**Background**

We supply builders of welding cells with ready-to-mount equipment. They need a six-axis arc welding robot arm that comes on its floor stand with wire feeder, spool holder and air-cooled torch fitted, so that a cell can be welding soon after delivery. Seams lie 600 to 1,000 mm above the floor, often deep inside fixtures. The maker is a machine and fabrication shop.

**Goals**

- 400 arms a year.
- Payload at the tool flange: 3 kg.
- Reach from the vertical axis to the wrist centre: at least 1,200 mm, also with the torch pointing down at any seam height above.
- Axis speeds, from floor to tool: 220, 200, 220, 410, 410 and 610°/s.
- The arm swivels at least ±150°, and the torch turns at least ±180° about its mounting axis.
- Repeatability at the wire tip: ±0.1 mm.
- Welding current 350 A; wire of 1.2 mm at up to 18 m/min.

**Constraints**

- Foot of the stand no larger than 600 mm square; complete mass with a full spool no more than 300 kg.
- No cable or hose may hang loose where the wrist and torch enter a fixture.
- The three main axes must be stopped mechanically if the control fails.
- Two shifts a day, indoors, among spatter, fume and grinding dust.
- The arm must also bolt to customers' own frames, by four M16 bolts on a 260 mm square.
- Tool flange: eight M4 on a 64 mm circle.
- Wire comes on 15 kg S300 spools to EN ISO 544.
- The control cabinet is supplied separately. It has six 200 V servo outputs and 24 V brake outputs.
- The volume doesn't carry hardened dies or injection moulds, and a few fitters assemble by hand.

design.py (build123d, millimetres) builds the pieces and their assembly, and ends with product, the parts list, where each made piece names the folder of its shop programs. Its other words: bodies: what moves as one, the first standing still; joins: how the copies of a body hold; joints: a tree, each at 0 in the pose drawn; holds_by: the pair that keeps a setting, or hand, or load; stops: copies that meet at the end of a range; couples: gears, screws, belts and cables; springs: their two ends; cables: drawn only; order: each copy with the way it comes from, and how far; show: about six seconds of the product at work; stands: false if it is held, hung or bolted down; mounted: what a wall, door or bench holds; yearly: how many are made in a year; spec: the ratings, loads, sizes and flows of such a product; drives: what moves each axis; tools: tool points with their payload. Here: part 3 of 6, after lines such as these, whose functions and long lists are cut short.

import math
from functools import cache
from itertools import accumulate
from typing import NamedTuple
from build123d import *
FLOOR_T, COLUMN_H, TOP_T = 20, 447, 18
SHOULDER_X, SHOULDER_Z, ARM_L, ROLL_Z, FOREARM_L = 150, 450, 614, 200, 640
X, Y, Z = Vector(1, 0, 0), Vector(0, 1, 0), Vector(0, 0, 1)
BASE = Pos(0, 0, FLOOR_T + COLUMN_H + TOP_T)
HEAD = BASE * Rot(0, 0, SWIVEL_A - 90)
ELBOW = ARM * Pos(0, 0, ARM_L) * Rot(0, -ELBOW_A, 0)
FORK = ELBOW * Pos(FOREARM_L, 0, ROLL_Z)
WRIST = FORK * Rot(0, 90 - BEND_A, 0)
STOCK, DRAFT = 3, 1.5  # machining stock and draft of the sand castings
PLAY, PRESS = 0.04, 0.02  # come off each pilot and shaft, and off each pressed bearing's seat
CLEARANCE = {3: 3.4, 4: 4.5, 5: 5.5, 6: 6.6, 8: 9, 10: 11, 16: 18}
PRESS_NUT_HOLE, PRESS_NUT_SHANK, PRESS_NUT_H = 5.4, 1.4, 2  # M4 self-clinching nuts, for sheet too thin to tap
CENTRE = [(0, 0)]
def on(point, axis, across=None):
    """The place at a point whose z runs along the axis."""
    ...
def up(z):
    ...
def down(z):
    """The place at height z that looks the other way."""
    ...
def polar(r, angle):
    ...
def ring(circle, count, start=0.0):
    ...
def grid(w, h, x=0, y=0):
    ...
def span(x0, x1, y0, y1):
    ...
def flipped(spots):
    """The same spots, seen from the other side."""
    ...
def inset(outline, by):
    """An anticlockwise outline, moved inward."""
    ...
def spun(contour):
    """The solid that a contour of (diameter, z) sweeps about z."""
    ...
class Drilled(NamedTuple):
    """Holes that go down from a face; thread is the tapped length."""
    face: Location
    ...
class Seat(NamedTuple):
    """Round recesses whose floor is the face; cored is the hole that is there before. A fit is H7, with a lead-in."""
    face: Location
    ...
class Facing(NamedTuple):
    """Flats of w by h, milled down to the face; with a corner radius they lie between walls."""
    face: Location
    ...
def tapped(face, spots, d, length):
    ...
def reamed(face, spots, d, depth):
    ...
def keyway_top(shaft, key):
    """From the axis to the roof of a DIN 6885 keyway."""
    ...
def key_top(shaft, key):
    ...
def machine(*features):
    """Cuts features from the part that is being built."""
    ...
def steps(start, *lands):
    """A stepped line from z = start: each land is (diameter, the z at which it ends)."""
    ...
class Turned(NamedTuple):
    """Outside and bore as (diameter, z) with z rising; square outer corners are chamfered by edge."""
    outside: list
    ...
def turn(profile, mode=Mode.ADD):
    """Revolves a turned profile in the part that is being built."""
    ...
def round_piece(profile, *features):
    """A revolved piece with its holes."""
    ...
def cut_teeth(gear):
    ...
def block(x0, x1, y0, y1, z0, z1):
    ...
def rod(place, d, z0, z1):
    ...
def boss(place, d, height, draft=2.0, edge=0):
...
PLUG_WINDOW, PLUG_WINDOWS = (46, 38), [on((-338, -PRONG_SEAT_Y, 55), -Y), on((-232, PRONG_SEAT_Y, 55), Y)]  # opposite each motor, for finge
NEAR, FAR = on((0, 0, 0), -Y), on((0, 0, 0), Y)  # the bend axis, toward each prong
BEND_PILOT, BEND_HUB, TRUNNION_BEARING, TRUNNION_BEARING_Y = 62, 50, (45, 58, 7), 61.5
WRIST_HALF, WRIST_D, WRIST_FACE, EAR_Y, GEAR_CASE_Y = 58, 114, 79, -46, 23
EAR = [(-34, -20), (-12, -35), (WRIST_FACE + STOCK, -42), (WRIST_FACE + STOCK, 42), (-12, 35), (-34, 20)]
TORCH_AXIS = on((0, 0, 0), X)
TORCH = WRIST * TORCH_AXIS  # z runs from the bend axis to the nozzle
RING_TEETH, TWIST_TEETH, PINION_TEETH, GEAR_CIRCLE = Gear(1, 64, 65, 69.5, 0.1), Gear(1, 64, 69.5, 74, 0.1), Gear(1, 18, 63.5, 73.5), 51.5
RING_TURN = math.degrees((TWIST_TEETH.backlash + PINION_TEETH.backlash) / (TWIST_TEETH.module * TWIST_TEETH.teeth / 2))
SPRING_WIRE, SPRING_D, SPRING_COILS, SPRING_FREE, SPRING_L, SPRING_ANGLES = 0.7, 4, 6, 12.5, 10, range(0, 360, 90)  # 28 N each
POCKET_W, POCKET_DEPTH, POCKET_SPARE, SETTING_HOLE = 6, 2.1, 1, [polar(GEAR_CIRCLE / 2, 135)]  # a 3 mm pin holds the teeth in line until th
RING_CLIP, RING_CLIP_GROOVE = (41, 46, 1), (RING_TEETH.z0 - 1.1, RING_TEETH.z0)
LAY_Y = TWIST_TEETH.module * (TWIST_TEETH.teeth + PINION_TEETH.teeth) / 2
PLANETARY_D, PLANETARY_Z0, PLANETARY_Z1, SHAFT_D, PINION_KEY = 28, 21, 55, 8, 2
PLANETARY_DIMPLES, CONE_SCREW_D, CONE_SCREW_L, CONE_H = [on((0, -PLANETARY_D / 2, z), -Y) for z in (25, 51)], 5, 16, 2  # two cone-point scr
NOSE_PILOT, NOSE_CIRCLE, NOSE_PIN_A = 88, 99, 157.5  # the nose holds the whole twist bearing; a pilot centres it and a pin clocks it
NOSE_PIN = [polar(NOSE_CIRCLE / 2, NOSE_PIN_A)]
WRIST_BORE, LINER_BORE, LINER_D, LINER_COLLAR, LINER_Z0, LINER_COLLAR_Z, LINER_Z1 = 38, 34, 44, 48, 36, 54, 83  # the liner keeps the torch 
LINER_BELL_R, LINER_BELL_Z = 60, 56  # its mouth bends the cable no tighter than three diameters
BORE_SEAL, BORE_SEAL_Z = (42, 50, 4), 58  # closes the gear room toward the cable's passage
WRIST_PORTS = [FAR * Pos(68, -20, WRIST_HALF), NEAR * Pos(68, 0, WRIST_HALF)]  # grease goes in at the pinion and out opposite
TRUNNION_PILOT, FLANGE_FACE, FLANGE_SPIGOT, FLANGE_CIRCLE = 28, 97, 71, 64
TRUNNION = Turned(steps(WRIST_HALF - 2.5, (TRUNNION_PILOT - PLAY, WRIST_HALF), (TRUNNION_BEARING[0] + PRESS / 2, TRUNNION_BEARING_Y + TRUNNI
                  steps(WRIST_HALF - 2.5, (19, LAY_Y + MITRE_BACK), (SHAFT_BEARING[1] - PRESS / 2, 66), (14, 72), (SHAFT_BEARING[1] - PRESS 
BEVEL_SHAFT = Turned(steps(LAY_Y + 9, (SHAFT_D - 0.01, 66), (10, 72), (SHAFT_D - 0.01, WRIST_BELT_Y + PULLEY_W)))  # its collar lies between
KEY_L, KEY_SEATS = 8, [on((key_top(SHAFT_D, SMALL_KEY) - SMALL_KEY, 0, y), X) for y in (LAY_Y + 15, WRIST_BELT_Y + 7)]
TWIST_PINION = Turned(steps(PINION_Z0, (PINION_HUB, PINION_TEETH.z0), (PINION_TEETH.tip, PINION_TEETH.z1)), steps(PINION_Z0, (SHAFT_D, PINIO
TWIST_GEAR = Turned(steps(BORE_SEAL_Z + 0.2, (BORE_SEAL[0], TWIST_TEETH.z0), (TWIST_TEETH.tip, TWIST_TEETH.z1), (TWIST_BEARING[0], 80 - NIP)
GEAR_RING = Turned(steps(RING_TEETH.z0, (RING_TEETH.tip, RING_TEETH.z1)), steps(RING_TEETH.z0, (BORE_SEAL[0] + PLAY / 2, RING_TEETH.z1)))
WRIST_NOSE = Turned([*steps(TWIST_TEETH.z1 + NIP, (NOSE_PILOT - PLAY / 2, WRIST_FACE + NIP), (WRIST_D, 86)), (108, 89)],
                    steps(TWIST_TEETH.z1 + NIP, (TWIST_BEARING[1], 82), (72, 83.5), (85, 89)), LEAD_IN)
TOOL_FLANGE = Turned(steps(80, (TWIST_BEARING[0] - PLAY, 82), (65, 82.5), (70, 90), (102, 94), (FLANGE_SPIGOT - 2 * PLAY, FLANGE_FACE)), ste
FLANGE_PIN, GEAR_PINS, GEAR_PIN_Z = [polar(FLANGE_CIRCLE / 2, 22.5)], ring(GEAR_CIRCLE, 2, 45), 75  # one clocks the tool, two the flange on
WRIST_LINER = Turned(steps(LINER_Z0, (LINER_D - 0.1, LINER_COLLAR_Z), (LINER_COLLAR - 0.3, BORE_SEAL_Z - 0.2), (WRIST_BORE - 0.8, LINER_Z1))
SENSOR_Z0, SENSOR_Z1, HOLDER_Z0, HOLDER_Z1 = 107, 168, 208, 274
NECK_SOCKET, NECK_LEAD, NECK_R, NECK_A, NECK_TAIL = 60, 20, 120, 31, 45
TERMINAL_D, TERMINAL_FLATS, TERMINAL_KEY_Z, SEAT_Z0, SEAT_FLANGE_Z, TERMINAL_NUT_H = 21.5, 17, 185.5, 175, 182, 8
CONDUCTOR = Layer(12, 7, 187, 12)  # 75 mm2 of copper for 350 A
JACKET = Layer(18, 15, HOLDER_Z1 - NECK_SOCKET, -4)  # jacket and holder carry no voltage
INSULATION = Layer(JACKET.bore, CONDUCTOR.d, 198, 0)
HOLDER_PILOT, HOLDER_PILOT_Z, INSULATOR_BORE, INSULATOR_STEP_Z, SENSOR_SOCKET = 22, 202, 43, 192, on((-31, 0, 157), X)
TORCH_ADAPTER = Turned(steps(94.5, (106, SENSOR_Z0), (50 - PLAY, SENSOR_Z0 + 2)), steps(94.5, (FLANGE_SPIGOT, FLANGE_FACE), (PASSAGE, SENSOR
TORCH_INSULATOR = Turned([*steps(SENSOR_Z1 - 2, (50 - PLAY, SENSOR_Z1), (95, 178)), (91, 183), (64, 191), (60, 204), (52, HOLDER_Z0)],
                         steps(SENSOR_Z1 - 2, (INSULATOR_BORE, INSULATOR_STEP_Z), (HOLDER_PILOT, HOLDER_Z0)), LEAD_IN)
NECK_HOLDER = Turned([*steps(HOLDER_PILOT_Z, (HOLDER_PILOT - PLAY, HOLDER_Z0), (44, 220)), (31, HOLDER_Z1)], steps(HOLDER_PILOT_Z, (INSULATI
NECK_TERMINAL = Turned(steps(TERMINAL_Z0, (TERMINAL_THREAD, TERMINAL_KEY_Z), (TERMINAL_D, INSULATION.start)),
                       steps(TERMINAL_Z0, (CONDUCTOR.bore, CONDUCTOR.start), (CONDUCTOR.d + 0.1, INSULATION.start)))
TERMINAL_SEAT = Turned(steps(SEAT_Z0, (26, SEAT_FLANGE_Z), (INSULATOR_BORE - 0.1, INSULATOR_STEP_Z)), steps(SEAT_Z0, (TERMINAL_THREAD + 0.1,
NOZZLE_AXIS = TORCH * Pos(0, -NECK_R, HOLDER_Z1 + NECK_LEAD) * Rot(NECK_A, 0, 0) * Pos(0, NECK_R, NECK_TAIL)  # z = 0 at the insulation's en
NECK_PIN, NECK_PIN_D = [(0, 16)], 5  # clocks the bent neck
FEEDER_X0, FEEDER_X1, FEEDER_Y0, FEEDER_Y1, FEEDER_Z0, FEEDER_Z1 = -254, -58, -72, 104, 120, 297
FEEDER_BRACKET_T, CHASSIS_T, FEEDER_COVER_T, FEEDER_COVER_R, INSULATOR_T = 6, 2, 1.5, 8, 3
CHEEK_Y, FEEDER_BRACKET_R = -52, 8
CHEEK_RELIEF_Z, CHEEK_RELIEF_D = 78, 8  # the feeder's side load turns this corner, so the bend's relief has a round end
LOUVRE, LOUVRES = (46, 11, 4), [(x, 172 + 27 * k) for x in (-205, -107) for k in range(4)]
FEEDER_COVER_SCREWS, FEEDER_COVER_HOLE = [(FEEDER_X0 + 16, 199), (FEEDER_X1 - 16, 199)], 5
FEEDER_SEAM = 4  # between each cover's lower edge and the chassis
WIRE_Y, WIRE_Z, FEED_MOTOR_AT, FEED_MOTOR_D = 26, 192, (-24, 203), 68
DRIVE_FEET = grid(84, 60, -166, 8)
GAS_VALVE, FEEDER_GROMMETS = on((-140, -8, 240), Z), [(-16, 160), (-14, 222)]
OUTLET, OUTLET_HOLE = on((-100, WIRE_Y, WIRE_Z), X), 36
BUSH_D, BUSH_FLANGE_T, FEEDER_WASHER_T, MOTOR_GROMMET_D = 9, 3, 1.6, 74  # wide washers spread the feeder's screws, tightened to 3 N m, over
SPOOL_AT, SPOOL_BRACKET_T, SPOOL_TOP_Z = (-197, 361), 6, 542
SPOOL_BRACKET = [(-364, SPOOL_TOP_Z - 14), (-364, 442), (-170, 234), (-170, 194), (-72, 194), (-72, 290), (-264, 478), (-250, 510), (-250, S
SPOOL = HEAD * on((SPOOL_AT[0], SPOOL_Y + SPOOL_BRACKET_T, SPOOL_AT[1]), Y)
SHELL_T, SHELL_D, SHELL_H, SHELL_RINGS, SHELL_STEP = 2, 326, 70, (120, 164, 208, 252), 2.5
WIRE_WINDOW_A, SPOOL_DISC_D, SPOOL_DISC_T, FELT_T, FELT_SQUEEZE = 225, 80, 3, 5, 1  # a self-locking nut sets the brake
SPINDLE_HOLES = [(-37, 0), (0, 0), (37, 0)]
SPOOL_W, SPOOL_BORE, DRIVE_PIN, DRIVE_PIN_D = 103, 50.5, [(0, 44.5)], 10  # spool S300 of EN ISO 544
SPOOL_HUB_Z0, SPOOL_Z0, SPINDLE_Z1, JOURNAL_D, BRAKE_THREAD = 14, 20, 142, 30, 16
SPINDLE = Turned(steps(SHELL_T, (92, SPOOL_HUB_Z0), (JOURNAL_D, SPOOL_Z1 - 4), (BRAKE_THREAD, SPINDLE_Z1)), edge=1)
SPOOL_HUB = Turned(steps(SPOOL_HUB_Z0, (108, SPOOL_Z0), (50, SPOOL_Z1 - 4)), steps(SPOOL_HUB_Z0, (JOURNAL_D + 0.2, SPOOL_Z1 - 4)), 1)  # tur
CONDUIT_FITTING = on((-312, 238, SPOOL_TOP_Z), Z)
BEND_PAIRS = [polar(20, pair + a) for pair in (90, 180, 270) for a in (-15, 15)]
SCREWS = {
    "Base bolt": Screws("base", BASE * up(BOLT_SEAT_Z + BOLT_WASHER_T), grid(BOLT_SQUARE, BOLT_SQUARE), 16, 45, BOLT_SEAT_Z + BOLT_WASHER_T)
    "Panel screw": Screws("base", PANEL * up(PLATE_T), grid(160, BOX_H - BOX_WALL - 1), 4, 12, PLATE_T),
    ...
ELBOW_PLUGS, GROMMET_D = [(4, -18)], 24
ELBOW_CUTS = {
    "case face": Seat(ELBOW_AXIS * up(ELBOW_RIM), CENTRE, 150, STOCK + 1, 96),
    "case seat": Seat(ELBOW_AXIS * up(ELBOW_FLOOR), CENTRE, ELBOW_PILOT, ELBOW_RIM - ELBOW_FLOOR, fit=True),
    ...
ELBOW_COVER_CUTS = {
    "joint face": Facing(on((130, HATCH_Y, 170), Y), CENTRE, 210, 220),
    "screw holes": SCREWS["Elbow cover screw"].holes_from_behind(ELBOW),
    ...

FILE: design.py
@cache
def elbow_casting():
    with BuildPart() as skin:
        add(rod(ROLL_AXIS, BARREL_D, BARREL_X0 - 8, BARREL_X1 + 8))
        add(wedge(span(BARREL_X0 - 4, BARREL_X1 + 4, 100, 300), (-90, 0, 90), 6), mode=Mode.INTERSECT)
        add(pillow(NECK, 0, inset(NECK, 11), -NECK_HALF, inset(NECK, 8), NECK_HALF))
        add(flowing([(HATCH_Y - STOCK, HATCH), (-2, inset(HATCH, -2.2))], ruled=True))
        add(boss(ELBOW_AXIS * up(ELBOW_RIM + STOCK), 142, 12))
        add(wedge(span(REAR_PAD_X - STOCK, -60, -22, 78), (-36, 0, 36), 6))
        add(wedge(span(-72, -8, 60, TOP_PAD_Z + STOCK), (-34, 0, 34), 4))
        add(wedge(HATCH_LUG, (-40, 0, 74), 6))
        add(wedge(span(BARREL_X1 - 16, BARREL_X1 + STOCK, *[ROLL_Z + z for z in ZERO_LUG_Z]), (-ZERO_LUG_W / 2, 0, ZERO_LUG_W / 2), 3))
        add([boss(ELBOW_AXIS * Pos(*spot, ELBOW_RIM + 2), PAD_D, ELBOW_RIM + 2, 1.1) for spot in ELBOW_PADS])
        add(boss(ELBOW_AXIS * Pos(*ELBOW_PADS[1]) * down(-6), PAD_D, 6))
        add(boss(ELBOW_AXIS * down(ELBOW_FLOOR + STOCK), ELBOW_PILOT - 9, 40, edge=3), mode=Mode.SUBTRACT)
        add(boss(ELBOW_AXIS * up(ELBOW_SEAT - STOCK), 136, 40), mode=Mode.SUBTRACT)
    bore = [(0, 20), (120, 30), (120, 84), (141, 94), (141, BULKHEAD_X0 - 12), (124, BULKHEAD_X0), (82, BULKHEAD_X0), (82, BULKHEAD_X1 + STOCK),
            (ROLL_PILOT - 6, BULKHEAD_X1 + STOCK), (ROLL_PILOT - 6, 290), (0, 300)]
    prints = [spun(bore).moved(ROLL_AXIS), flowing([(HATCH_Y - 30, inset(HATCH, 13)), (-24, inset(HATCH, 10.5))], ruled=True)]
    with BuildPart() as core:
        add(pillow(NECK_ROOM, 0, inset(NECK_ROOM, 7), NECK_WALL - NECK_HALF, inset(NECK_ROOM, 6), NECK_HALF - NECK_WALL))
        add(prints[1])
        add(rod(ROLL_AXIS, 138, BULKHEAD_X0, BARREL_X1), mode=Mode.SUBTRACT)  # wall round the roll reducer
        add(prints[0])
        add([block(158, 186, SHELF_Y - 2, SHELF_Y + 11, 220, 290), block(158, 186, SHELF_Y - 2, SHELF_Y + 11, 98, 150)], mode=Mode.SUBTRACT)
        add([wedge(span(x - 7, x + 7, y - 5.5, y + 18), (-18, STOCK), 5, -18, Plane(ELBOW_BLOCK)) for x, y in BLOCK_LUGS], mode=Mode.SUBTRACT)
        add(boss(ELBOW_AXIS * Pos(*ELBOW_PADS[0]) * down(-6), PAD_D, 48), mode=Mode.SUBTRACT)
    return Casting(skin.part, core.part, prints)


def make_elbow_housing():
    return machined(elbow_casting(), ELBOW_CUTS)


def spout_section(along, half, height):
    """An arch that stands on the cover's joint face."""
    foot = HATCH_Y + STOCK - SPOUT.position.Y
    spots = [Vector(foot - height * s, half * c) for c, s in ((1, 0), (0.96, 0.45), (0.68, 0.86), (0, 1), (-0.68, 0.86), (-0.96, 0.45), (-1, 0))]
    lean = Pos(foot, 0, along) * Rot(0, -2, 0) * Pos(-foot, 0, 0)
    return Wire([Edge.make_spline(spots), Edge.make_line(spots[-1], spots[0])]).moved(SPOUT_LINE * lean)


@cache
def elbow_cover_casting():
    with BuildPart() as skin:
        add(dome(HATCH, HATCH_Y + STOCK, HATCH_TOP_Y, 26))
        with BuildPart():
            add(Solid.make_loft([spout_section(17, 23, 60), spout_section(-14, 26, 63), spout_section(-48, 37, 59), spout_section(-76, 44, 52)]))
            add(rod(SPOUT, 120, STOCK, 60), mode=Mode.SUBTRACT)
    prints = [wedge(span(100, 202, 126, 246), (-HATCH_Y - STOCK, -HATCH_Y - 30), 20, -HATCH_Y)]
    with BuildPart() as core:
        add(dome(inset(HATCH, COVER_WALL + 0.5), HATCH_Y + STOCK, HATCH_TOP_Y + COVER_WALL, 23))
        add([boss(on((x, HATCH_Y + 6, z), Y), 14, 60, 3) for x, z in HATCH_SCREWS], mode=Mode.SUBTRACT)
        add(prints)
    return Casting(skin.part, core.part, prints)


def make_elbow_cover():
    return machined(elbow_cover_casting(), ELBOW_COVER_CUTS)


# ---------------------------------------------------------------- fork and its covers

FORK_AXIS, TUBE_BUSH_X = on((0, 0, 0), X), TUBE_BUSH.outside[-1][1] - FOREARM_L
FORK_CUTS = {
    "near cover face": Facing(NEAR * up(PRONG_Y), [(-168, 20)], 460, 170),
    "bend case face": Seat(NEAR * up(PRONG_SEAT_Y), CENTRE, 88, STOCK, 46),
    "bend case seat": Seat(NEAR * up(GAP_Y - 1), CENTRE, BEND_PILOT, PRONG_SEAT_Y - GAP_Y + 1, 46, True),
    "bend plate face": Facing(BEND_SEAT, CENTRE, MOTOR_PLATE[0] + 7, MOTOR_PLATE[1] + 2, PRONG_Y - PRONG_SEAT_Y + 1, 8),
    "bend case threads": SCREWS["Bend case screw"].threads(FORK, 7),
    "bend plate threads": SCREWS["Bend plate screw"].threads(FORK, 7),
    "near cover threads": SCREWS["Near cover screw"].threads(FORK),
    "bend gauge hole": reamed(NEAR * up(PRONG_FLOOR_Y), [(0, -WRIST_GAUGE_R)], WRIST_GAUGE_D, PRONG_FLOOR_Y - GAP_Y + 2),
    "far cover face": Facing(FAR * up(PRONG_Y), [(-168, -20)], 460, 170),
    "bearing face": Seat(FAR * up(PRONG_SEAT_Y), CENTRE, 72, STOCK, 46),
    "bearing seat": Seat(FAR * up(GAP_Y - 2), CENTRE, TRUNNION_BEARING[1] + PLAY / 2, PRONG_SEAT_Y - GAP_Y + 2, 46, True),  # no shoulder: the reducer alone locates the wrist
    "twist plate face": Facing(TWIST_SEAT, CENTRE, MOTOR_PLATE[0] + 7, MOTOR_PLATE[1] + 2, PRONG_Y - PRONG_SEAT_Y + 1, 8),
    "twist plate threads": SCREWS["Twist plate screw"].threads(FORK, 7),
    "far cover threads": SCREWS["Far cover screw"].threads(FORK),
    "flange face": Seat(FORK_AXIS * down(FORK_X0), CENTRE, BARREL_D + 12, STOCK + 3, 40),
    "roll output seat": Seat(FORK_AXIS * down(FORK_X0 + 5), CENTRE, ROLL_HUB, 5, 40, True),
    "lead room": Seat(FORK_AXIS * down(TUBE_BUSH_X - 14), CENTRE, TUBE_BUSH_D + 2, TUBE_BUSH_X - 14 - FORK_X0 - 5, 40),
    "tube bush seat": Seat(FORK_AXIS * down(TUBE_BUSH_X), CENTRE, TUBE_BUSH_D, 14, 40, True),
    "roll gauge groove": Seat(FORK_AXIS * down(FORK_X0 + 8), flipped([ROLL_GAUGE]), GAUGE_D, 8),
    "flange threads": SCREWS["Fork screw"].threads(FORK),
}


@cache
def fork_casting():
    rim = PRONG_Y + STOCK
    with BuildPart() as skin:
        add(spun([(0, FORK_X0 - 5), (BARREL_D, FORK_X0 - 2), (BARREL_D, FORK_X0 + 18), (84, FORK_X0 + 50), (0, FORK_X0 + 50)]).moved(FORK_AXIS * Rot(0, 0, 90)))
        add(flowing([(-rim, PRONG), (0, inset(PRONG, -1.8)), (rim, FAR_PRONG)], ruled=True))
        add(wedge(FORK_CHIN, (-36, 0, 36), 6))
        add(wedge(span(-176, -150, 80, 94), (-14, 0, 14), 4))  # pad for a cable clip
        add(wedge(span(FORK_X0 - 2, FORK_X0 + 16, *ZERO_LUG_Z), (-ZERO_LUG_W / 2, 0, ZERO_LUG_W / 2), 3))
        add(wedge(inset(PRONG_LUG, -1.8), (0, PRONG_Y - 2), 6))
        for side, axis, pad, seat in ((-1, NEAR, 84, BEND_SEAT), (1, FAR, 68, TWIST_SEAT)):
            outline, spots = PRONGS[side]
            with BuildPart(mode=Mode.SUBTRACT):  # the belt's room, less its bosses and pads
                add(flowing([(side * PRONG_FLOOR_Y, inset(outline, 6.5)), (side * (rim + 1), inset(outline, 6))], ruled=True))
                add([boss(on((x, side * (rim + 2), z), Y * side), 13, 18) for x, z in spots], mode=Mode.SUBTRACT)
                add(boss(axis * up(PRONG_SEAT_Y + 2), pad, 5), mode=Mode.SUBTRACT)
                add(wedge(grid(MOTOR_PLATE[0] + 4, MOTOR_PLATE[1] - 8), (-3, 2), 6, -3, Plane(seat)), mode=Mode.SUBTRACT)
    prints = [wedge(FORK_GAP, (-GAP_Y, 0, GAP_Y), 14), spun([(0, FORK_X0 - 50), (PASSAGE, FORK_X0 - 45), (PASSAGE, -290), (0, -290)]).moved(FORK_AXIS),
              *[wedge(grid(*MOTOR_WINDOW), (-12, 25), 5, -12, Plane(seat)) for seat in (BEND_SEAT, TWIST_SEAT)],
              *[boss(axis * up(90), 48, 35) for axis in (NEAR, FAR)],
              *[wedge(grid(*PLUG_WINDOW), (-12, 25), 8, -12, Plane(window)) for window in PLUG_WINDOWS]]
    with BuildPart() as core:
        add(wedge(MOTOR_ROOM, (-GAP_Y, 0, GAP_Y), 8))
        add(block(-364, -338, -17, 17, 8, 40))  # the leads' way up to the motors
        add(prints)
    return Casting(skin.part, core.part, prints)


def make_fork():
    return machined(fork_casting(), FORK_CUTS)


def fork_cover_cuts(side):
    screws = SCREWS["Far cover screw" if side > 0 else "Near cover screw"]
    return {"joint face": Facing(on((-165, side * PRONG_Y, 20), Y * -side), CENTRE, 456, 174),
            "screw holes": screws.holes_from_behind(FORK),
            "screw notches": screws.sinks(FORK, 14, 10)}

@cache
def fork_cover_casting(side):
    outline, spots = PRONGS[side]
    with BuildPart() as skin:
        add(dome(outline, side * (PRONG_Y - STOCK), side * PRONG_COVER_Y, 15))
    prints = [flowing([(side * (PRONG_Y - STOCK), inset(outline, 17)), (side * (PRONG_Y - 25), inset(outline, 18))], ruled=True)]
    with BuildPart() as core:
        add(dome(inset(outline, COVER_WALL + 0.5), side * (PRONG_Y - STOCK), side * (PRONG_COVER_Y - COVER_WALL), 12))
        add([boss(on((x, side * (PRONG_Y - 6), z), Y * -side), 13, 26, 4) for x, z in spots], mode=Mode.SUBTRACT)
        add(prints)
    return Casting(skin.part, core.part, prints)


def make_near_fork_cover():
    return machined(fork_cover_casting(-1), fork_cover_cuts(-1))


def make_far_fork_cover():
    return machined(fork_cover_casting(1), fork_cover_cuts(1))


# ---------------------------------------------------------------- wrist body

LAY_AXIS = TORCH_AXIS * Pos(LAY_Y, 0)
WRIST_CUTS = {
    "near side": Facing(NEAR * up(WRIST_HALF), [(22, 0)], 124, 96),
    "bend output face": Seat(NEAR * up(WRIST_HALF - 2), CENTRE, BEND_HUB + 1, 2),
    "bend output seat": Seat(NEAR * up(-EAR_Y - 1), CENTRE, TRUNNION_PILOT, WRIST_HALF - 1 + EAR_Y, fit=True),
    "bend gauge hole": reamed(NEAR * up(WRIST_HALF), [(WRIST_GAUGE_R, 0)], WRIST_GAUGE_D, 8),
    "bend screw holes": SCREWS["Bend hub screw"].holes_from_behind(WRIST),
    "far side": Facing(FAR * up(WRIST_HALF), [(22, 0)], 124, 96),
    "trunnion seat": Seat(FAR * up(GEAR_CASE_Y - 1), CENTRE, TRUNNION_PILOT, WRIST_HALF - GEAR_CASE_Y + 1, fit=True),
    **{f"grease port {k}": Drilled(port, CENTRE, 8, depth, 10) for k, (port, depth) in enumerate(zip(WRIST_PORTS, (14, 24)), 1)},
    "trunnion threads": SCREWS["Trunnion screw"].threads(WRIST),
    "driver holes": Drilled(FAR * up(WRIST_HALF), BEND_PAIRS, 6, WRIST_HALF - GEAR_CASE_Y + 1),
    "nose face": Facing(TORCH_AXIS * up(WRIST_FACE), CENTRE, 130, 150, STOCK + 3),
    "nose seat": Seat(TORCH_AXIS * up(TWIST_TEETH.z1), CENTRE, NOSE_PILOT, WRIST_FACE - TWIST_TEETH.z1, 36, True),
    "gear room": Seat(TORCH_AXIS * up(RING_TEETH.z0 - 1), CENTRE, TWIST_TEETH.tip + 5, 10, 36),
    "bore seal seat": Seat(TORCH_AXIS * up(BORE_SEAL_Z), CENTRE, BORE_SEAL[1], RING_TEETH.z0 - 1 - BORE_SEAL_Z, 36, True),
    "liner collar seat": Seat(TORCH_AXIS * up(LINER_COLLAR_Z), CENTRE, LINER_COLLAR, BORE_SEAL_Z - LINER_COLLAR_Z, 36),
    "liner seat": Seat(TORCH_AXIS * up(LINER_Z0), CENTRE, LINER_D, LINER_COLLAR_Z - LINER_Z0, 36),
    "planetary seat": Seat(LAY_AXIS * up(PLANETARY_Z0), CENTRE, PLANETARY_D, WRIST_FACE - PLANETARY_Z0, fit=True),
    "mitre passage": Drilled(LAY_AXIS * up(PLANETARY_Z0), CENTRE, 23, 19),
    **{f"cone screw seat {k}": Seat(LAY_AXIS * dimple * up(22), CENTRE, 8, 8) for k, dimple in enumerate(PLANETARY_DIMPLES, 1)},
    **{f"cone screw thread {k}": tapped(LAY_AXIS * dimple * up(22), CENTRE, CONE_SCREW_D, 24.5) for k, dimple in enumerate(PLANETARY_DIMPLES, 1)},
    "nose pin hole": reamed(TORCH_AXIS * up(WRIST_FACE), NOSE_PIN, 4 - PRESS, 6),
    "nose threads": SCREWS["Nose screw"].threads(WRIST),
}


@cache
def wrist_casting():
    with BuildPart() as skin:
        add(spun([(0, 32), (100, 37), (WRIST_D, 44), (WRIST_D, WRIST_FACE + 2), (0, WRIST_FACE + 5)]).moved(TORCH_AXIS))
        add(wedge(EAR, (-WRIST_HALF - STOCK, 0, WRIST_HALF + STOCK), 4))
        add(wedge([(42, -50), (50, -67), (WRIST_FACE + 4, -65), (WRIST_FACE + 4, 69), (54, 69), (46, 50)], (-16, 0, 16), 4))  # ears for two of the nose's screws
    prints = [wedge(span(-70, 38, -75, 75), (-GEAR_CASE_Y, 0, -EAR_Y), 8), spun([(0, 30), (WRIST_BORE, 30), (WRIST_BORE, 110), (0, 114)]).moved(TORCH_AXIS)]
    with BuildPart() as core:
        add(prints)
    return Casting(skin.part, core.part, prints)


def make_wrist_body():
    return machined(wrist_casting(), WRIST_CUTS)


# ---------------------------------------------------------------- pedestal

def pierce(plane, d, spots, t):
    """Round holes through a leg that is t thick above the plane."""
    add([rod(plane.location * Pos(*spot), d, 0, t) for spot in spots], mode=Mode.SUBTRACT)


FLOOR_PLATE_CUTS = {"anchor holes": Drilled(up(FLOOR_T), ANCHORS, ANCHOR_HOLE, FLOOR_T + 1), "spare holes": Drilled(up(FLOOR_T), SPARE_ANCHORS, SPARE_ANCHOR_HOLE, FLOOR_T + 1)}


def make_floor_plate():
    with BuildPart() as floor:
        plate(Plane.XY, grid(FLOOR_W, FLOOR_W), FLOOR_T, 20)
        machine(*FLOOR_PLATE_CUTS.values())
    return floor.part


def make_column():
    with BuildPart() as column:
        with BuildSketch():
            RectangleRounded(COLUMN_W, COLUMN_W, COLUMN_R)
            RectangleRounded(COLUMN_W - 2 * COLUMN_WALL, COLUMN_W - 2 * COLUMN_WALL, COLUMN_R - COLUMN_WALL, mode=Mode.SUBTRACT)
        extrude(amount=COLUMN_H)
    return column.part


def make_rib():
    with BuildPart() as rib:
        plate(Plane.XZ.offset(-RIB_T / 2), [(COLUMN_W / 2, 0), (RIB_REACH, 0), (RIB_REACH, COLUMN_H - RIB_SLANT), (TOP_W / 2, COLUMN_H), (COLUMN_W / 2, COLUMN_H)], RIB_T)
    return rib.part


PEDESTAL_TOP_CUTS = {"base bolt threads": SCREWS["Base bolt"].threads(BASE), "spare holes": Drilled(Pos(), SPARE_HOLES, SPARE_HOLE, TOP_T + 1),
                     "dowel holes": reamed(Pos(), BASE_DOWELS, BASE_DOWEL_D - PRESS, BASE_DOWEL_L / 2 + 1), "vents": Drilled(up(TOP_STOCK), VENTS, VENT_HOLE, TOP_T + TOP_STOCK + 1)}


def pedestal_top_blank():
    with BuildPart() as blank:
        plate(Plane.XY.offset(-TOP_T), grid(TOP_W, TOP_W), TOP_T + TOP_STOCK, 4)
        with BuildSketch(Plane.XY.offset(-TOP_T)) as opening:  # its edges are dressed
            Polygon(*LOOP_OPENING, align=None)
            fillet(opening.vertices(), LOOP_OPENING_R)
        extrude(amount=TOP_T + TOP_STOCK, mode=Mode.SUBTRACT)
    return blank.part


def make_pedestal_top():
    with BuildPart() as top:
        add(pedestal_top_blank())
        with BuildSketch():  # the mounting face
            Rectangle(TOP_W, TOP_W)
            Rectangle(TOP_ISLAND, TOP_ISLAND, mode=Mode.SUBTRACT)
        extrude(amount=TOP_STOCK, mode=Mode.SUBTRACT)
        machine(*PEDESTAL_TOP_CUTS.values())
    return top.part


# ---------------------------------------------------------------- connector plate, board and swivel drive

BOARD_POSTS = [BOARD * Pos(*spot, -STANDOFF_H) for spot in grid(*BOARD_HOLES)]
CONNECTOR_PLATE_CUTS = {
    "connector threads": SCREWS["Connector screw"].threads(PANEL),
    "standoff threads": tapped(up(PLATE_T), grid(*BOARD_HOLES, *BOARD_AT), 3, PLATE_T + 1),
    "battery threads": SCREWS["Battery screw"].threads(PANEL, PLATE_T),
    "grease outlet thread": tapped(up(PLATE_T), [GREASE_OUTLET_AT], 8, PLATE_T + 3),
}


def keyed_collar(play):
    """The outline of the welding socket's collar."""
    width, reach = SOCKET_KEY
    with BuildSketch() as collar:
        Circle((SOCKET_COLLAR_D + play) / 2)
        Rectangle(width + play, reach + play, align=(Align.CENTER, Align.MIN))
    return collar.sketch


def make_connector_plate():
    with BuildPart() as panel:
        with BuildSketch():
            RectangleRounded(BOX_W - 6, BOX_H - 2, 6)
            with Locations(*CONNECTORS):
                RectangleRounded(*CONNECTOR_WINDOW, 3, mode=Mode.SUBTRACT)
            add(keyed_collar(0.4).moved(Pos(*WELD_SOCKET_AT)), mode=Mode.SUBTRACT)
        extrude(amount=PLATE_T)
        pierce(Plane.XY, CLEARANCE[4], SCREWS["Panel screw"].spots, PLATE_T)
        machine(*CONNECTOR_PLATE_CUTS.values())
    return panel.part


def make_backup_board():
    with BuildPart() as board:
        plate(Plane.XY, grid(BOARD_W, BOARD_H), BOARD_T)
        pierce(Plane.XY, 3.2, grid(*BOARD_HOLES), BOARD_T)
    return board.part


def make_swivel_tube():
    return round_piece(SWIVEL_TUBE)


def make_swivel_stop_pin():
    return round_piece(SWIVEL_STOP_PIN)


def cut_keyway(shaft, key, z1):
    add(block(0, keyway_top(shaft, key), -key / 2, key / 2, 0, z1), mode=Mode.SUBTRACT)


def keyed_gear(blank, teeth, shaft, key):
    with BuildPart() as gear:
        turn(blank)
        cut_keyway(shaft, key, teeth.z1)
        cut_teeth(teeth)
    return gear.part


def make_swivel_pinion():
    return keyed_gear(SWIVEL_PINION, SWIVEL_TEETH, MEDIUM.shaft, MEDIUM.key)


# ---------------------------------------------------------------- cable guide, stay and clamps

CABLE_GUIDE_CUTS = {"press nut holes": Drilled(up(GUIDE_H), SCREWS["Guide clamp screw"].spots, PRESS_NUT_HOLE, GUIDE_T + 1)}
CABLE_STAY_CUTS = {"clamp threads": SCREWS["Stay clamp screw"].threads(HEAD * STAY)}
CABLE_HANGER_CUTS = {"collar threads": SCREWS["Hanger collar screw"].threads(BASE), "clip thread": SCREWS["Clip screw with thread lock"].threads(BASE)}
CABLE_COLLAR_CUTS = {"tail holes": SCREWS["Head collar screw"].holes(HEAD * HEAD_COLLAR),
                     "pinch hole": Drilled(PINCH, CENTRE, CLEARANCE[5], (PINCH_W - PINCH_SLIT) / 2 + 0.5),
                     "pinch thread": tapped(PINCH * down(-PINCH_W), CENTRE, 5, (PINCH_W + PINCH_SLIT) / 2)}


def make_cable_guide():
    t, half, end = GUIDE_T, GUIDE_W / 2 - 2 * GUIDE_T, GUIDE_L / 2
    roof, wall = Plane.XY.offset(GUIDE_H - t), GUIDE_H - 4 * t
    with BuildPart() as guide:
        plate(roof, grid(2 * half, GUIDE_L), t)
        back, front = bend(roof, (-half, -end), (-half, end), t, t, -90), bend(roof, (half, end), (half, -end), t, t, -90)
        for side in (back, front):
            plate(side, span(0, GUIDE_L, 0, wall - 3), t, 6, (2, 3))
        for _, y in GUIDE_TABS:
            plate(front, span(end - y - 10, end - y + 10, wall - 3, wall), t)
            plate(bend(front, (end - y - 10, wall), (end - y + 10, wall), t, t), span(0, 20, 0, 20), t, 8, (2, 3))
        pierce(Plane.XY, 7, GUIDE_TABS, t)
        machine(*CABLE_GUIDE_CUTS.values())
    return guide.part


def make_head_cover():
    underside = Plane.XY.offset(LID_Z)
    with BuildPart() as cover:
        plate(underside, LID, LID_T, 120, (2, 3, 4, 5))
        machine(SCREWS["Head cover screw"].holes(HEAD), SCREWS["Cover clamp screw"].holes(HEAD))
    return cover.part


def make_cable_stay():
    with BuildPart() as stay:
        plate(Plane.XY, span(-10, 10, -44, 41), STAY_T, 6)
        pierce(Plane.XY, CLEARANCE[6], STAY_BOSSES, STAY_T)
        machine(*CABLE_STAY_CUTS.values())
    return stay.part


def make_cable_hanger():
    t, r, web = HANGER_T, HANGER_R, Plane.YZ.offset(HANGER_X - HANGER_T)
    y0, y1, z0, z1 = TAIL_Y - HANGER_W / 2, TAIL_Y + HANGER_W / 2, HANGER_Z + t + r, HANGER_TOP - t - r
    with BuildPart() as hanger:
        plate(web, span(y0, y1, z0, z1), t)
        plate(bend(web, (y0, z1), (y1, z1), t, r, -90), span(0, HANGER_W, 0, HANGER_FOOT), t, 6, (2, 3))
        plate(bend(web, (y1, z0), (y0, z0), t, r), span(0, HANGER_W, 0, HANGER_SHELF), t, 6, (2, 3))
        machine(SCREWS["Hanger screw"].holes(BASE), *CABLE_HANGER_CUTS.values())
    return hanger.part


@cache
def make_cable_collar():
    with BuildPart() as collar:
        with BuildSketch() as outline:
            Circle(CABLE_COLLAR_D / 2)
            Polygon(*span(-TAIL_W / 2, TAIL_W / 2, 0, TAIL_Y + (TAIL_PITCH + TAIL_W) / 2), align=None)
            Polygon(*span(-PINCH_W / 2, PINCH_W / 2, PINCH_END, 0), align=None)
            fillet(outline.vertices(), 2)
            Circle(CABLE_COLLAR_BORE / 2, mode=Mode.SUBTRACT)
            Rectangle(PINCH_SLIT, -PINCH_END, align=(Align.CENTER, Align.MAX), mode=Mode.SUBTRACT)
        extrude(amount=CABLE_COLLAR_T)
        machine(*CABLE_COLLAR_CUTS.values())
    return collar.part


@cache
def make_cable_clamp():
    t, half, foot = CLAMP_T, CLAMP_R, 10
    with BuildPart() as clamp:
        plate(Plane.XY, span(half + 2 * t, half + 2 * t + foot, -CLAMP_W / 2, CLAMP_W / 2), t, 3, (1, 2))
        leg = bend(Plane.XY, (half + 2 * t, -CLAMP_W / 2), (half + 2 * t, CLAMP_W / 2), t, t)
        for length, radius, angle in ((half - t, half - t, -90), (2 * t, half - t, -90), (half - t, t, 90)):
            plate(leg, span(0, CLAMP_W, 0, length), t)
            leg = bend(leg, (0, length), (CLAMP_W, length), t, radius, angle)
        plate(leg, span(0, CLAMP_W, 0, foot), t, 3, (2, 3))
        pierce(Plane.XY, CLEARANCE[4], CLAMP_HOLES, t)
    return clamp.part


# ---------------------------------------------------------------- roll and wrist drives

def spring_pockets(floor, shift):
    """Half of each spring's pocket; the spare length lies at opposite ends in gear and ring, so each spring bears on both."""
    return {f"spring pocket {k}": Facing(Rot(0, 0, a) * Pos(GEAR_CIRCLE / 2, shift) * floor, CENTRE, POCKET_W, SPRING_L + POCKET_SPARE, POCKET_DEPTH, 1.25)
            for k, a in enumerate(SPRING_ANGLES, 1)}


ELBOW_CAP_CUTS = {"counterbores": SCREWS["Elbow cap screw"].sinks(ROLL, 22), "screw holes": SCREWS["Elbow cap screw"].holes(ROLL),
                  "plug thread": tapped(CAP_FACE, [CAP_PLUG_AT], 12, 8.6), "gas thread": tapped(CAP_FACE, [CAP_GAS_AT], 10, 8.2)}
TRUNNION_CUTS = {"screw holes": SCREWS["Trunnion screw"].holes(WRIST * FAR)}
BEVEL_SHAFT_CUTS = {f"key seat {k}": Facing(seat, CENTRE, SMALL_KEY, KEY_L + 0.2, 2, 1.25) for k, seat in enumerate(KEY_SEATS, 1)}
TWIST_GEAR_CUTS = {**spring_pockets(down(TWIST_TEETH.z0 + POCKET_DEPTH), POCKET_SPARE / 2), "setting hole": Drilled(up(80), SETTING_HOLE, 3, 11),
                   "flange threads": SCREWS["Flange screw"].threads(TORCH), "pin holes": reamed(up(80), GEAR_PINS, 4 - PRESS, 81 - GEAR_PIN_Z)}
GEAR_RING_CUTS = {**spring_pockets(up(RING_TEETH.z1 - POCKET_DEPTH), -POCKET_SPARE / 2 - math.radians(RING_TURN) * GEAR_CIRCLE / 2),
                  "setting hole": Drilled(up(RING_TEETH.z1), SETTING_HOLE, 3, 2.5)}
ROLL_BRACKET_CUTS = {"motor threads": SCREWS["Roll motor screw"].threads(ROLL_MOTOR)}
WRIST_NOSE_CUTS = {"counterbores": SCREWS["Nose screw"].sinks(TORCH, 5), "screw holes": SCREWS["Nose screw"].holes(TORCH),
                   "gauge hole": reamed(up(89), [(-WRIST_GAUGE_R, 0)], WRIST_GAUGE_D, 7), "pin hole": reamed(up(89), NOSE_PIN, 4 + PLAY / 2, 11)}
TOOL_FLANGE_CUTS = {"counterbores": SCREWS["Flange screw"].sinks(TORCH, 7), "screw holes": SCREWS["Flange screw"].holes(TORCH),
                    "tool threads": SCREWS["Adapter screw"].threads(TORCH, 5.4), "pin hole": reamed(up(FLANGE_FACE), FLANGE_PIN, 4 - PRESS, 7),
                    "gear pin holes": reamed(up(FLANGE_FACE), GEAR_PINS, 4 + PLAY / 2, 19), "gauge hole": reamed(up(94), [(-WRIST_GAUGE_R, 0)], WRIST_GAUGE_D, 6)}
TORCH_ADAPTER_CUTS = {"counterbores": SCREWS["Adapter screw"].sinks(TORCH, 5), "screw holes": SCREWS["Adapter screw"].holes(TORCH),
                      "sensor threads": SCREWS["Sensor screw"].threads(TORCH, 12.5), "pin hole": Drilled(up(SENSOR_Z0), FLANGE_PIN, 4.1, 10.5)}
TORCH_INSULATOR_CUTS = {"counterbores": SCREWS["Insulator screw"].sinks(TORCH, 14), "screw holes": SCREWS["Insulator screw"].holes(TORCH),
                        "holder screw holes": SCREWS["Holder screw"].holes_from_behind(TORCH), "pin hole": reamed(up(HOLDER_Z0), NECK_PIN, NECK_PIN_D + PLAY / 2, 6)}
NECK_HOLDER_CUTS = {"pin hole": reamed(down(HOLDER_Z0), flipped(NECK_PIN), NECK_PIN_D - PRESS, 7), "threads": SCREWS["Holder screw"].threads(TORCH),
                    **{f"spanner hole {k}": Drilled(on((-r, 0, z), -X), CENTRE, 4, 3) for k, (r, z) in enumerate(((21.5, 228), (17, 265)), 1)}}
NECK_TERMINAL_CUTS = {f"flat {k}": Facing(down(INSULATOR_STEP_Z), [(side * (TERMINAL_FLATS / 2 + 6), 0)], 12, 26, INSULATOR_STEP_Z - TERMINAL_KEY_Z, 5) for k, side in enumerate((-1, 1), 1)}
TERMINAL_SEAT_CUTS = {"key pocket": Facing(up(TERMINAL_KEY_Z - 0.5), CENTRE, TERMINAL_FLATS + 0.1, TERMINAL_D + 0.1, INSULATOR_STEP_Z - TERMINAL_KEY_Z + 0.5, 3),
                      "screw holes": Drilled(up(INSULATOR_STEP_Z), flipped(SCREWS["Holder screw"].spots), CLEARANCE[4], INSULATOR_STEP_Z - SEAT_FLANGE_Z + 0.5)}


def make_elbow_cap():
    return round_piece(ELBOW_CAP, *ELBOW_CAP_CUTS.values())


def make_roll_tube():
    return round_piece(ROLL_TUBE)


def make_torch_tube():
    return round_piece(TORCH_TUBE)


def make_cable_funnel():
    return round_piece(CABLE_FUNNEL)


def make_tube_bush():
    return round_piece(TUBE_BUSH)


def make_roll_motor_bracket():
    t, root, half, (back, out) = BRACKET_T, SHELF_Y - ROLL_MOTOR_Y - 2 * BRACKET_T, FLAT.side / 2, BRACKET_FEET
    side = [(half, -half), (out + 10, 14), (out + 10, root), (out - 10, root), (out - 10, root - 1.5)]
    with BuildPart() as bracket:
        plate(Plane.XY, side + [(-x, y) for x, y in side[::-1]], t, 8, (0, 1, 8, 9))
        for x in (-out, out):
            foot = bend(Plane.XY, (x - 10, root), (x + 10, root), t, t, -90)
            plate(foot, span(0, 20, 0, back + 6), t, 4, (2, 3))
            with BuildSketch(foot):  # to tension the belt
                with Locations((10, back - t)):
                    SlotCenterToCenter(BRACKET_SLIDE, CLEARANCE[5])
            extrude(amount=t, mode=Mode.SUBTRACT)
        pierce(Plane.XY, FLAT.pilot + 0.3, CENTRE, t)
        machine(*ROLL_BRACKET_CUTS.values())
    return bracket.part


def make_wrist_motor_plate():
    with BuildPart() as mount:
        with BuildSketch():
            RectangleRounded(*MOTOR_PLATE, 6)
            with Locations(*MOTOR_PLATE_SLOTS):
                SlotCenterToCenter(4, CLEARANCE[4], mode=Mode.SUBTRACT)
        extrude(amount=BRACKET_T)
        pierce(Plane.XY, SMALL.pilot + 0.4, CENTRE, BRACKET_T)
        pierce(Plane.XY, CLEARANCE[3], SCREWS["Bend motor screw"].spots, BRACKET_T)
    return mount.part


def toothed_pulley(pulley):
    with BuildPart() as wheel:
        turn(pulley.blank)
        with BuildSketch(Plane.XY.offset(RIM_T)):
            with PolarLocations(pulley.tip / 2 - TOOTH_DEPTH + GROOVE_D / 2 + 1, pulley.teeth):
                SlotCenterToCenter(2, GROOVE_D)
        extrude(amount=PULLEY_W, mode=Mode.SUBTRACT)
        cut_keyway(pulley.bore, pulley.key, PULLEY_W)
        machine(pulley.screw_hole)
    return wheel.part


def make_roll_pulley():
    return toothed_pulley(ROLL_PULLEY)


def make_roll_motor_pulley():
    return toothed_pulley(ROLL_MOTOR_PULLEY)


@cache
def make_wrist_pulley():
    return toothed_pulley(WRIST_PULLEY)


def make_trunnion():
    return round_piece(TRUNNION, *TRUNNION_CUTS.values())


def make_bevel_shaft():
    return round_piece(BEVEL_SHAFT, *BEVEL_SHAFT_CUTS.values())


def make_twist_pinion():
    return keyed_gear(TWIST_PINION, PINION_TEETH, SHAFT_D, PINION_KEY)


def drilled_gear(blank, teeth, cuts):
    with BuildPart() as gear:
        turn(blank)
        cut_teeth(teeth)
        machine(*cuts.values())
    return gear.part


def make_twist_gear():
    with BuildPart() as gear:
        add(drilled_gear(TWIST_GEAR, TWIST_TEETH, TWIST_GEAR_CUTS))
        add(spun(span(*RING_CLIP[:2], *RING_CLIP_GROOVE)), mode=Mode.SUBTRACT)
    return gear.part


def make_gear_spring():
    return washer(SPRING_D - 2 * SPRING_WIRE, SPRING_D, SPRING_L)


def make_gear_ring():
    return drilled_gear(GEAR_RING, RING_TEETH, GEAR_RING_CUTS)


def make_wrist_nose():
    return round_piece(WRIST_NOSE, *WRIST_NOSE_CUTS.values())


def make_wrist_liner():
    with BuildPart() as liner:
        turn(WRIST_LINER)
        with BuildSketch(Plane.XZ) as bell:
            Polygon(*span(0, LINER_D / 2, LINER_Z0, LINER_BELL_Z), align=None)
            with Locations((LINER_BORE / 2 + LINER_BELL_R, LINER_BELL_Z)):
                Circle(LINER_BELL_R, mode=Mode.SUBTRACT)
        revolve(bell.sketch, Axis.Z, mode=Mode.SUBTRACT)
    return liner.part


def make_tool_flange():
    return round_piece(TOOL_FLANGE, *TOOL_FLANGE_CUTS.values())


# ---------------------------------------------------------------- torch

def make_torch_adapter():
    return round_piece(TORCH_ADAPTER, *TORCH_ADAPTER_CUTS.values())


def make_torch_insulator():
    return round_piece(TORCH_INSULATOR, *TORCH_INSULATOR_CUTS.values())


def make_neck_holder():
    return round_piece(NECK_HOLDER, *NECK_HOLDER_CUTS.values())


def make_neck_terminal():
    return round_piece(NECK_TERMINAL, *NECK_TERMINAL_CUTS.values())


def make_terminal_seat():
    return round_piece(TERMINAL_SEAT, *TERMINAL_SEAT_CUTS.values())

def straight_layer(layer):
    """A tube of the neck as it is cut, before the bend."""
    length = HOLDER_Z1 + NECK_LEAD - layer.start + round(math.radians(NECK_A) * NECK_R, 1) + NECK_TAIL + layer.end
    return round_piece(Turned(steps(layer.start, (layer.d, layer.start + length)), steps(layer.start, (layer.bore, layer.start + length)), 0))


def neck_layer(layer):
    """Conductor, insulation and jacket are slid together straight, and bent as one."""
    knee = HOLDER_Z1 + NECK_LEAD
    with BuildSketch() as tube:
        Circle(layer.d / 2)
        Circle(layer.bore / 2, mode=Mode.SUBTRACT)
    with BuildPart() as neck:
        extrude(up(layer.start) * tube.face(), knee - layer.start)
        revolve(up(knee) * tube.face(), Axis((0, -NECK_R, knee), X), NECK_A)
        extrude(TORCH.inverse() * NOZZLE_AXIS * up(-NECK_TAIL) * tube.face(), NECK_TAIL + layer.end)
    return neck.part


def make_torch_neck():
    return neck_layer(CONDUCTOR)


def make_neck_insulation():
    return neck_layer(INSULATION)


def make_neck_jacket():
    return neck_layer(JACKET)


# ---------------------------------------------------------------- feeder

FEEDER_TURNED = Pos(FEEDER_X0 + FEEDER_X1, FEEDER_Y0 + FEEDER_Y1) * Rot(0, 0, 180)  # the far cover is the near one, turned round


def make_feeder_bracket():
    t, r, cheek = FEEDER_BRACKET_T, FEEDER_BRACKET_R, Plane.XZ.offset(-CHEEK_Y)
    top, front, ear = FEEDER_Z0 - t - r, REAR_PAD_X - t - r, CHEEK_RELIEF_Z + CHEEK_RELIEF_D
    with BuildPart() as bracket:
        plate(cheek, [(-226, top), (-226, 79), (-131, -20), (front, -20), (front, ear), (REAR_PAD_X, ear), (REAR_PAD_X, top - 5), (-112, top - 5), (-112, top)], t, 4, (1, 2, 5, 6, 7))
        pierce(cheek, CHEEK_RELIEF_D, [(front, CHEEK_RELIEF_Z + CHEEK_RELIEF_D / 2)], t)
        plate(bend(cheek, (-226, top), (-112, top), t, r, -90), span(0, 114, 0, 100), t, 8, (2, 3))
        plate(bend(cheek, (front, CHEEK_RELIEF_Z), (front, -20), t, r, -90), span(0, CHEEK_RELIEF_Z + 20, 0, 85), t, 8, (2, 3))
        pierce(cheek, 6, [(-183, 59), (-149, 27)], t)
        pierce(Plane.XY.offset(top + r), BUSH_D + 0.5, DRIVE_FEET, t)
        machine(SCREWS["Feeder bracket screw"].holes(ELBOW))
    return bracket.part


def make_feeder_insulator():
    """A second barrier, behind the roll plate, between the welding circuit and the earthed arm."""
    underside = Plane.XY.offset(FEEDER_Z0 + CHASSIS_T)
    with BuildPart() as insulator:
        plate(underside, inset(DRIVE_FEET, -14), INSULATOR_T, 6)
        pierce(underside, BUSH_D + 0.5, DRIVE_FEET, INSULATOR_T)
    return insulator.part


def feeder_wall(x, floor, inward, foot):
    """An end wall whose outside is at x, with a tab for each cover and a foot of that length."""
    t, z = CHASSIS_T, FEEDER_COVER_SCREWS[0][1]
    wall = Plane.YZ.offset(min(x, x + inward * t))
    y0, y1, z0, z1 = FEEDER_Y0 + 2, FEEDER_Y1 - 2, floor + 2 * t, FEEDER_Z1 - 2
    near, far = FEEDER_Y0 + FEEDER_COVER_T + 2 * t, FEEDER_Y1 - FEEDER_COVER_T - 2 * t

    def relieved(edge, root, s):
        return [(y, z + s * dz) for y, dz in ((edge, -15), (root - 2 * s, -15), (root - 2 * s, -12), (root, -12), (root, 12), (root - 2 * s, 12), (root - 2 * s, 15), (edge, 15))]

    plate(wall, [(y0, z0), (y1, z0), *relieved(y1, far, 1), (y1, z1), (y0, z1), *relieved(y0, near, -1)], t, FEEDER_COVER_R, (10, 11))
    for a, b in (((far, z + 12), (far, z - 12)), ((near, z - 12), (near, z + 12))):
        tab = bend(wall, a, b, t, t, 90 * inward)
        plate(tab, span(0, 24, 0, 20), t, 5, (2, 3))
        pierce(tab, PRESS_NUT_HOLE, [(12, FEEDER_COVER_SCREWS[0][0] - FEEDER_X0 - 2 * t)], t)
    plate(bend(wall, (y1, z0), (y0, z0), t, t, 90 * inward), span(0, y1 - y0, 0, foot), t, 3, (2, 3))
    return wall


def make_feeder_chassis():
    floor = Plane.XY.offset(FEEDER_Z0)
    with BuildPart() as chassis:
        wall = feeder_wall(FEEDER_X1, FEEDER_Z0, -1, FEEDER_X1 - FEEDER_X0 - 2 * CHASSIS_T)
        pierce(wall, OUTLET_HOLE, [(WIRE_Y, WIRE_Z)], CHASSIS_T)
        pierce(wall, GROMMET_D, FEEDER_GROMMETS, CHASSIS_T)
        pierce(floor, BUSH_D + 0.5, DRIVE_FEET, CHASSIS_T)
        pierce(floor, 5, flipped(SCREWS["Rear wall screw"].spots), CHASSIS_T)
    return chassis.part


def make_feeder_rear_wall():
    with BuildPart() as rear:
        wall = feeder_wall(FEEDER_X0, FEEDER_Z0 + CHASSIS_T, 1, 20)
        pierce(wall, MOTOR_GROMMET_D, [FEED_MOTOR_AT], CHASSIS_T)
        pierce(wall, 19, [(WIRE_Y, WIRE_Z)], CHASSIS_T)
        pierce(Plane.XY.offset(FEEDER_Z0 + CHASSIS_T), PRESS_NUT_HOLE, flipped(SCREWS["Rear wall screw"].spots), CHASSIS_T)
    return rear.part


def louvre_hood():
    length, width, height = LOUVRE
    a, b, c, d = [Vector(corner) for corner in grid(length, width)]
    e, f = a + Vector(height, 0, height), b + Vector(-height, 0, height)
    return Solid(Shell([Face(Wire.make_polygon(face)) for face in ((d, c, b, a), (a, b, f, e), (b, c, f), (c, d, e, f), (d, a, e))]))


@cache
def make_feeder_cover():
    t, side = FEEDER_COVER_T, Plane.XZ.offset(-FEEDER_Y0 - FEEDER_COVER_T)
    top, roof = FEEDER_Z1 - FEEDER_COVER_R - t, (FEEDER_Y1 - FEEDER_Y0) / 2 - FEEDER_COVER_R - t - 0.3
    with BuildPart() as cover:
        plate(side, span(FEEDER_X0, FEEDER_X1, FEEDER_Z0 + CHASSIS_T + FEEDER_SEAM, top), t)
        plate(bend(side, (FEEDER_X0, top), (FEEDER_X1, top), t, FEEDER_COVER_R, -90), span(0, FEEDER_X1 - FEEDER_X0, 0, roof), t)
        pierce(side, FEEDER_COVER_HOLE, FEEDER_COVER_SCREWS, t)
        add([louvre_hood().moved(side.location * Pos(*spot, t)) for spot in LOUVRES])
        add([louvre_hood().moved(side.location * Pos(*spot)) for spot in LOUVRES], mode=Mode.SUBTRACT)
    return cover.part


# ---------------------------------------------------------------- spool holder

SPOOL_BRACKET_CUTS = {"conduit thread": tapped(CONDUIT_FITTING, CENTRE, 10, SPOOL_BRACKET_T + 4)}
SPOOL_COVER_CUTS = {"wire window": Seat(up(SHELL_H - 20), [polar(SHELL_D / 2, WIRE_WINDOW_A)], 44, 21)}
SPINDLE_CUTS = {"bracket threads": SCREWS["Spindle screw"].threads(SPOOL, 12), "knob thread": tapped(up(SPINDLE_Z1), CENTRE, 8, 18)}
SPOOL_HUB_CUTS = {"drive pin hole": Drilled(up(SPOOL_Z0), DRIVE_PIN, DRIVE_PIN_D - 0.1, SPOOL_Z0 - SPOOL_HUB_Z0 + 1)}


def make_spool_bracket():
    t, web = SPOOL_BRACKET_T, Plane.XZ.offset(-SPOOL_Y - SPOOL_BRACKET_T)
    a, b = SPOOL_BRACKET[0], SPOOL_BRACKET[-1]
    with BuildPart() as bracket:
        plate(web, SPOOL_BRACKET, t, 8, range(1, len(SPOOL_BRACKET) - 1))
        plate(bend(web, a, b, t, SPOOL_TOP_Z - a[1] - t, -90), span(0, b[0] - a[0], 0, 76), t, 8, (2, 3))
        machine(SCREWS["Spool bracket screw"].holes(HEAD), SCREWS["Spindle screw"].holes(HEAD), *SPOOL_BRACKET_CUTS.values())
    return bracket.part


def make_spindle():
    return round_piece(SPINDLE, *SPINDLE_CUTS.values())


def make_spool_hub():
    return round_piece(SPOOL_HUB, *SPOOL_HUB_CUTS.values())


def shell_form(wall, height=SHELL_H):
    """The spool cover's terraced pan as a solid, wall inside its outer face."""
    terraces = [p for k, d in enumerate(SHELL_RINGS) for p in ((d / 2, SHELL_STEP * k + wall), (d / 2 + 6, SHELL_STEP * (k + 1) + wall))]
    corner, rim = (SHELL_D / 2 - 3.5 - wall, terraces[-1][1]), (SHELL_D / 2 - wall + 0.07 * (height - SHELL_H), height)
    with BuildPart() as pan:
        with BuildSketch(Plane.XZ) as section:
            Polygon((0, wall), *terraces, corner, rim, (0, height), align=None)
            fillet(section.vertices().sort_by_distance(corner)[0], 12 - wall)
        revolve(axis=Axis.Z)
    return pan.part


@cache
def make_spool_cover():
    with BuildPart() as cover:
        add(shell_form(0))
        add(shell_form(SHELL_T), mode=Mode.SUBTRACT)
        pierce(Plane.XY, CLEARANCE[8], SPINDLE_HOLES, SHELL_T)
        machine(*SPOOL_COVER_CUTS.values())
    return cover.part


def make_spool_disc():
    """Presses the brake's felt on the spool."""
    with BuildPart() as disc:
        with BuildSketch():
            Circle(SPOOL_DISC_D / 2)
            Circle(BRAKE_THREAD / 2 + 0.25, mode=Mode.SUBTRACT)
        extrude(amount=SPOOL_DISC_T)
    return disc.part


# ---------------------------------------------------------------- bought: servo motors

def shaft_key(d, key, z0, z1):
    add(block(key_top(d, key) - key, key_top(d, key), -key / 2, key / 2, z0, z1))


def motor_stator(m):
    """Flange and wound frame; the corners are cut back so that a driver reaches the flange's screws."""
    with BuildPart() as stator:
        with BuildSketch():
            Rectangle(m.side, m.side)
            Circle(m.circle / 2 + 1.25 * m.screw, mode=Mode.INTERSECT)
            with Locations(*ring(m.circle, 4, 45)):
                Circle((m.screw if m.tapped_flange else CLEARANCE[m.screw]) / 2, mode=Mode.SUBTRACT)
        extrude(amount=-m.flange)
        with BuildSketch(Plane.XY.offset(-m.flange)):
            Rectangle(m.side, m.side)
            Rectangle(m.side, m.side, 45, mode=Mode.INTERSECT)
        extrude(amount=m.flange - m.stator)
        add(rod(Pos(), m.pilot - PLAY, 0, PILOT_H))
        turn(Turned(steps(-m.stator, (m.side / 2 + 1, -m.flange - 4), (m.shaft + 3.1, PILOT_H)), edge=0), Mode.SUBTRACT)
    return stator.part


def motor_rotor(m):
    with BuildPart() as rotor:
        turn(Turned(steps(6 - m.encoder, (m.shaft, 2 - m.stator), (m.side / 2, -m.flange - 6), (m.shaft + 3, m.collar), (m.shaft - 0.01, m.shaft_l))))
        shaft_key(m.shaft, m.key, m.collar + 2, m.shaft_l - 1)
        if m.tapped_shaft:
            machine(tapped(up(m.shaft_l), CENTRE, 5, 12))
    return rotor.part


def motor_brake(m):
    """The spring-applied brake, with the socket for power and brake leads."""
    x, _, z = m.power_plug
    with BuildPart() as brake:
        turn(Turned(steps(-m.brake, (m.side - 2, -m.stator)), steps(-m.brake, (m.shaft + 0.1, -m.stator)), m.side / 50))
        add(rod(on((0, 0, z), X), m.side / 4, m.side / 3, x))
    return brake.part


def motor_encoder(m):
    x, _, z = m.signal_plug
    with BuildPart() as encoder:
        turn(Turned(steps(-m.encoder, (m.encoder_d, -m.brake)), edge=m.side / 40))
        add(rod(Pos(), m.shaft + 0.1, 5 - m.encoder, -m.brake), mode=Mode.SUBTRACT)
        add(rod(on((0, 0, z), X), m.side / 5, m.encoder_d / 3, x))
    return encoder.part


def make_large_stator():
    return motor_stator(LARGE)


def make_large_rotor():
    return motor_rotor(LARGE)
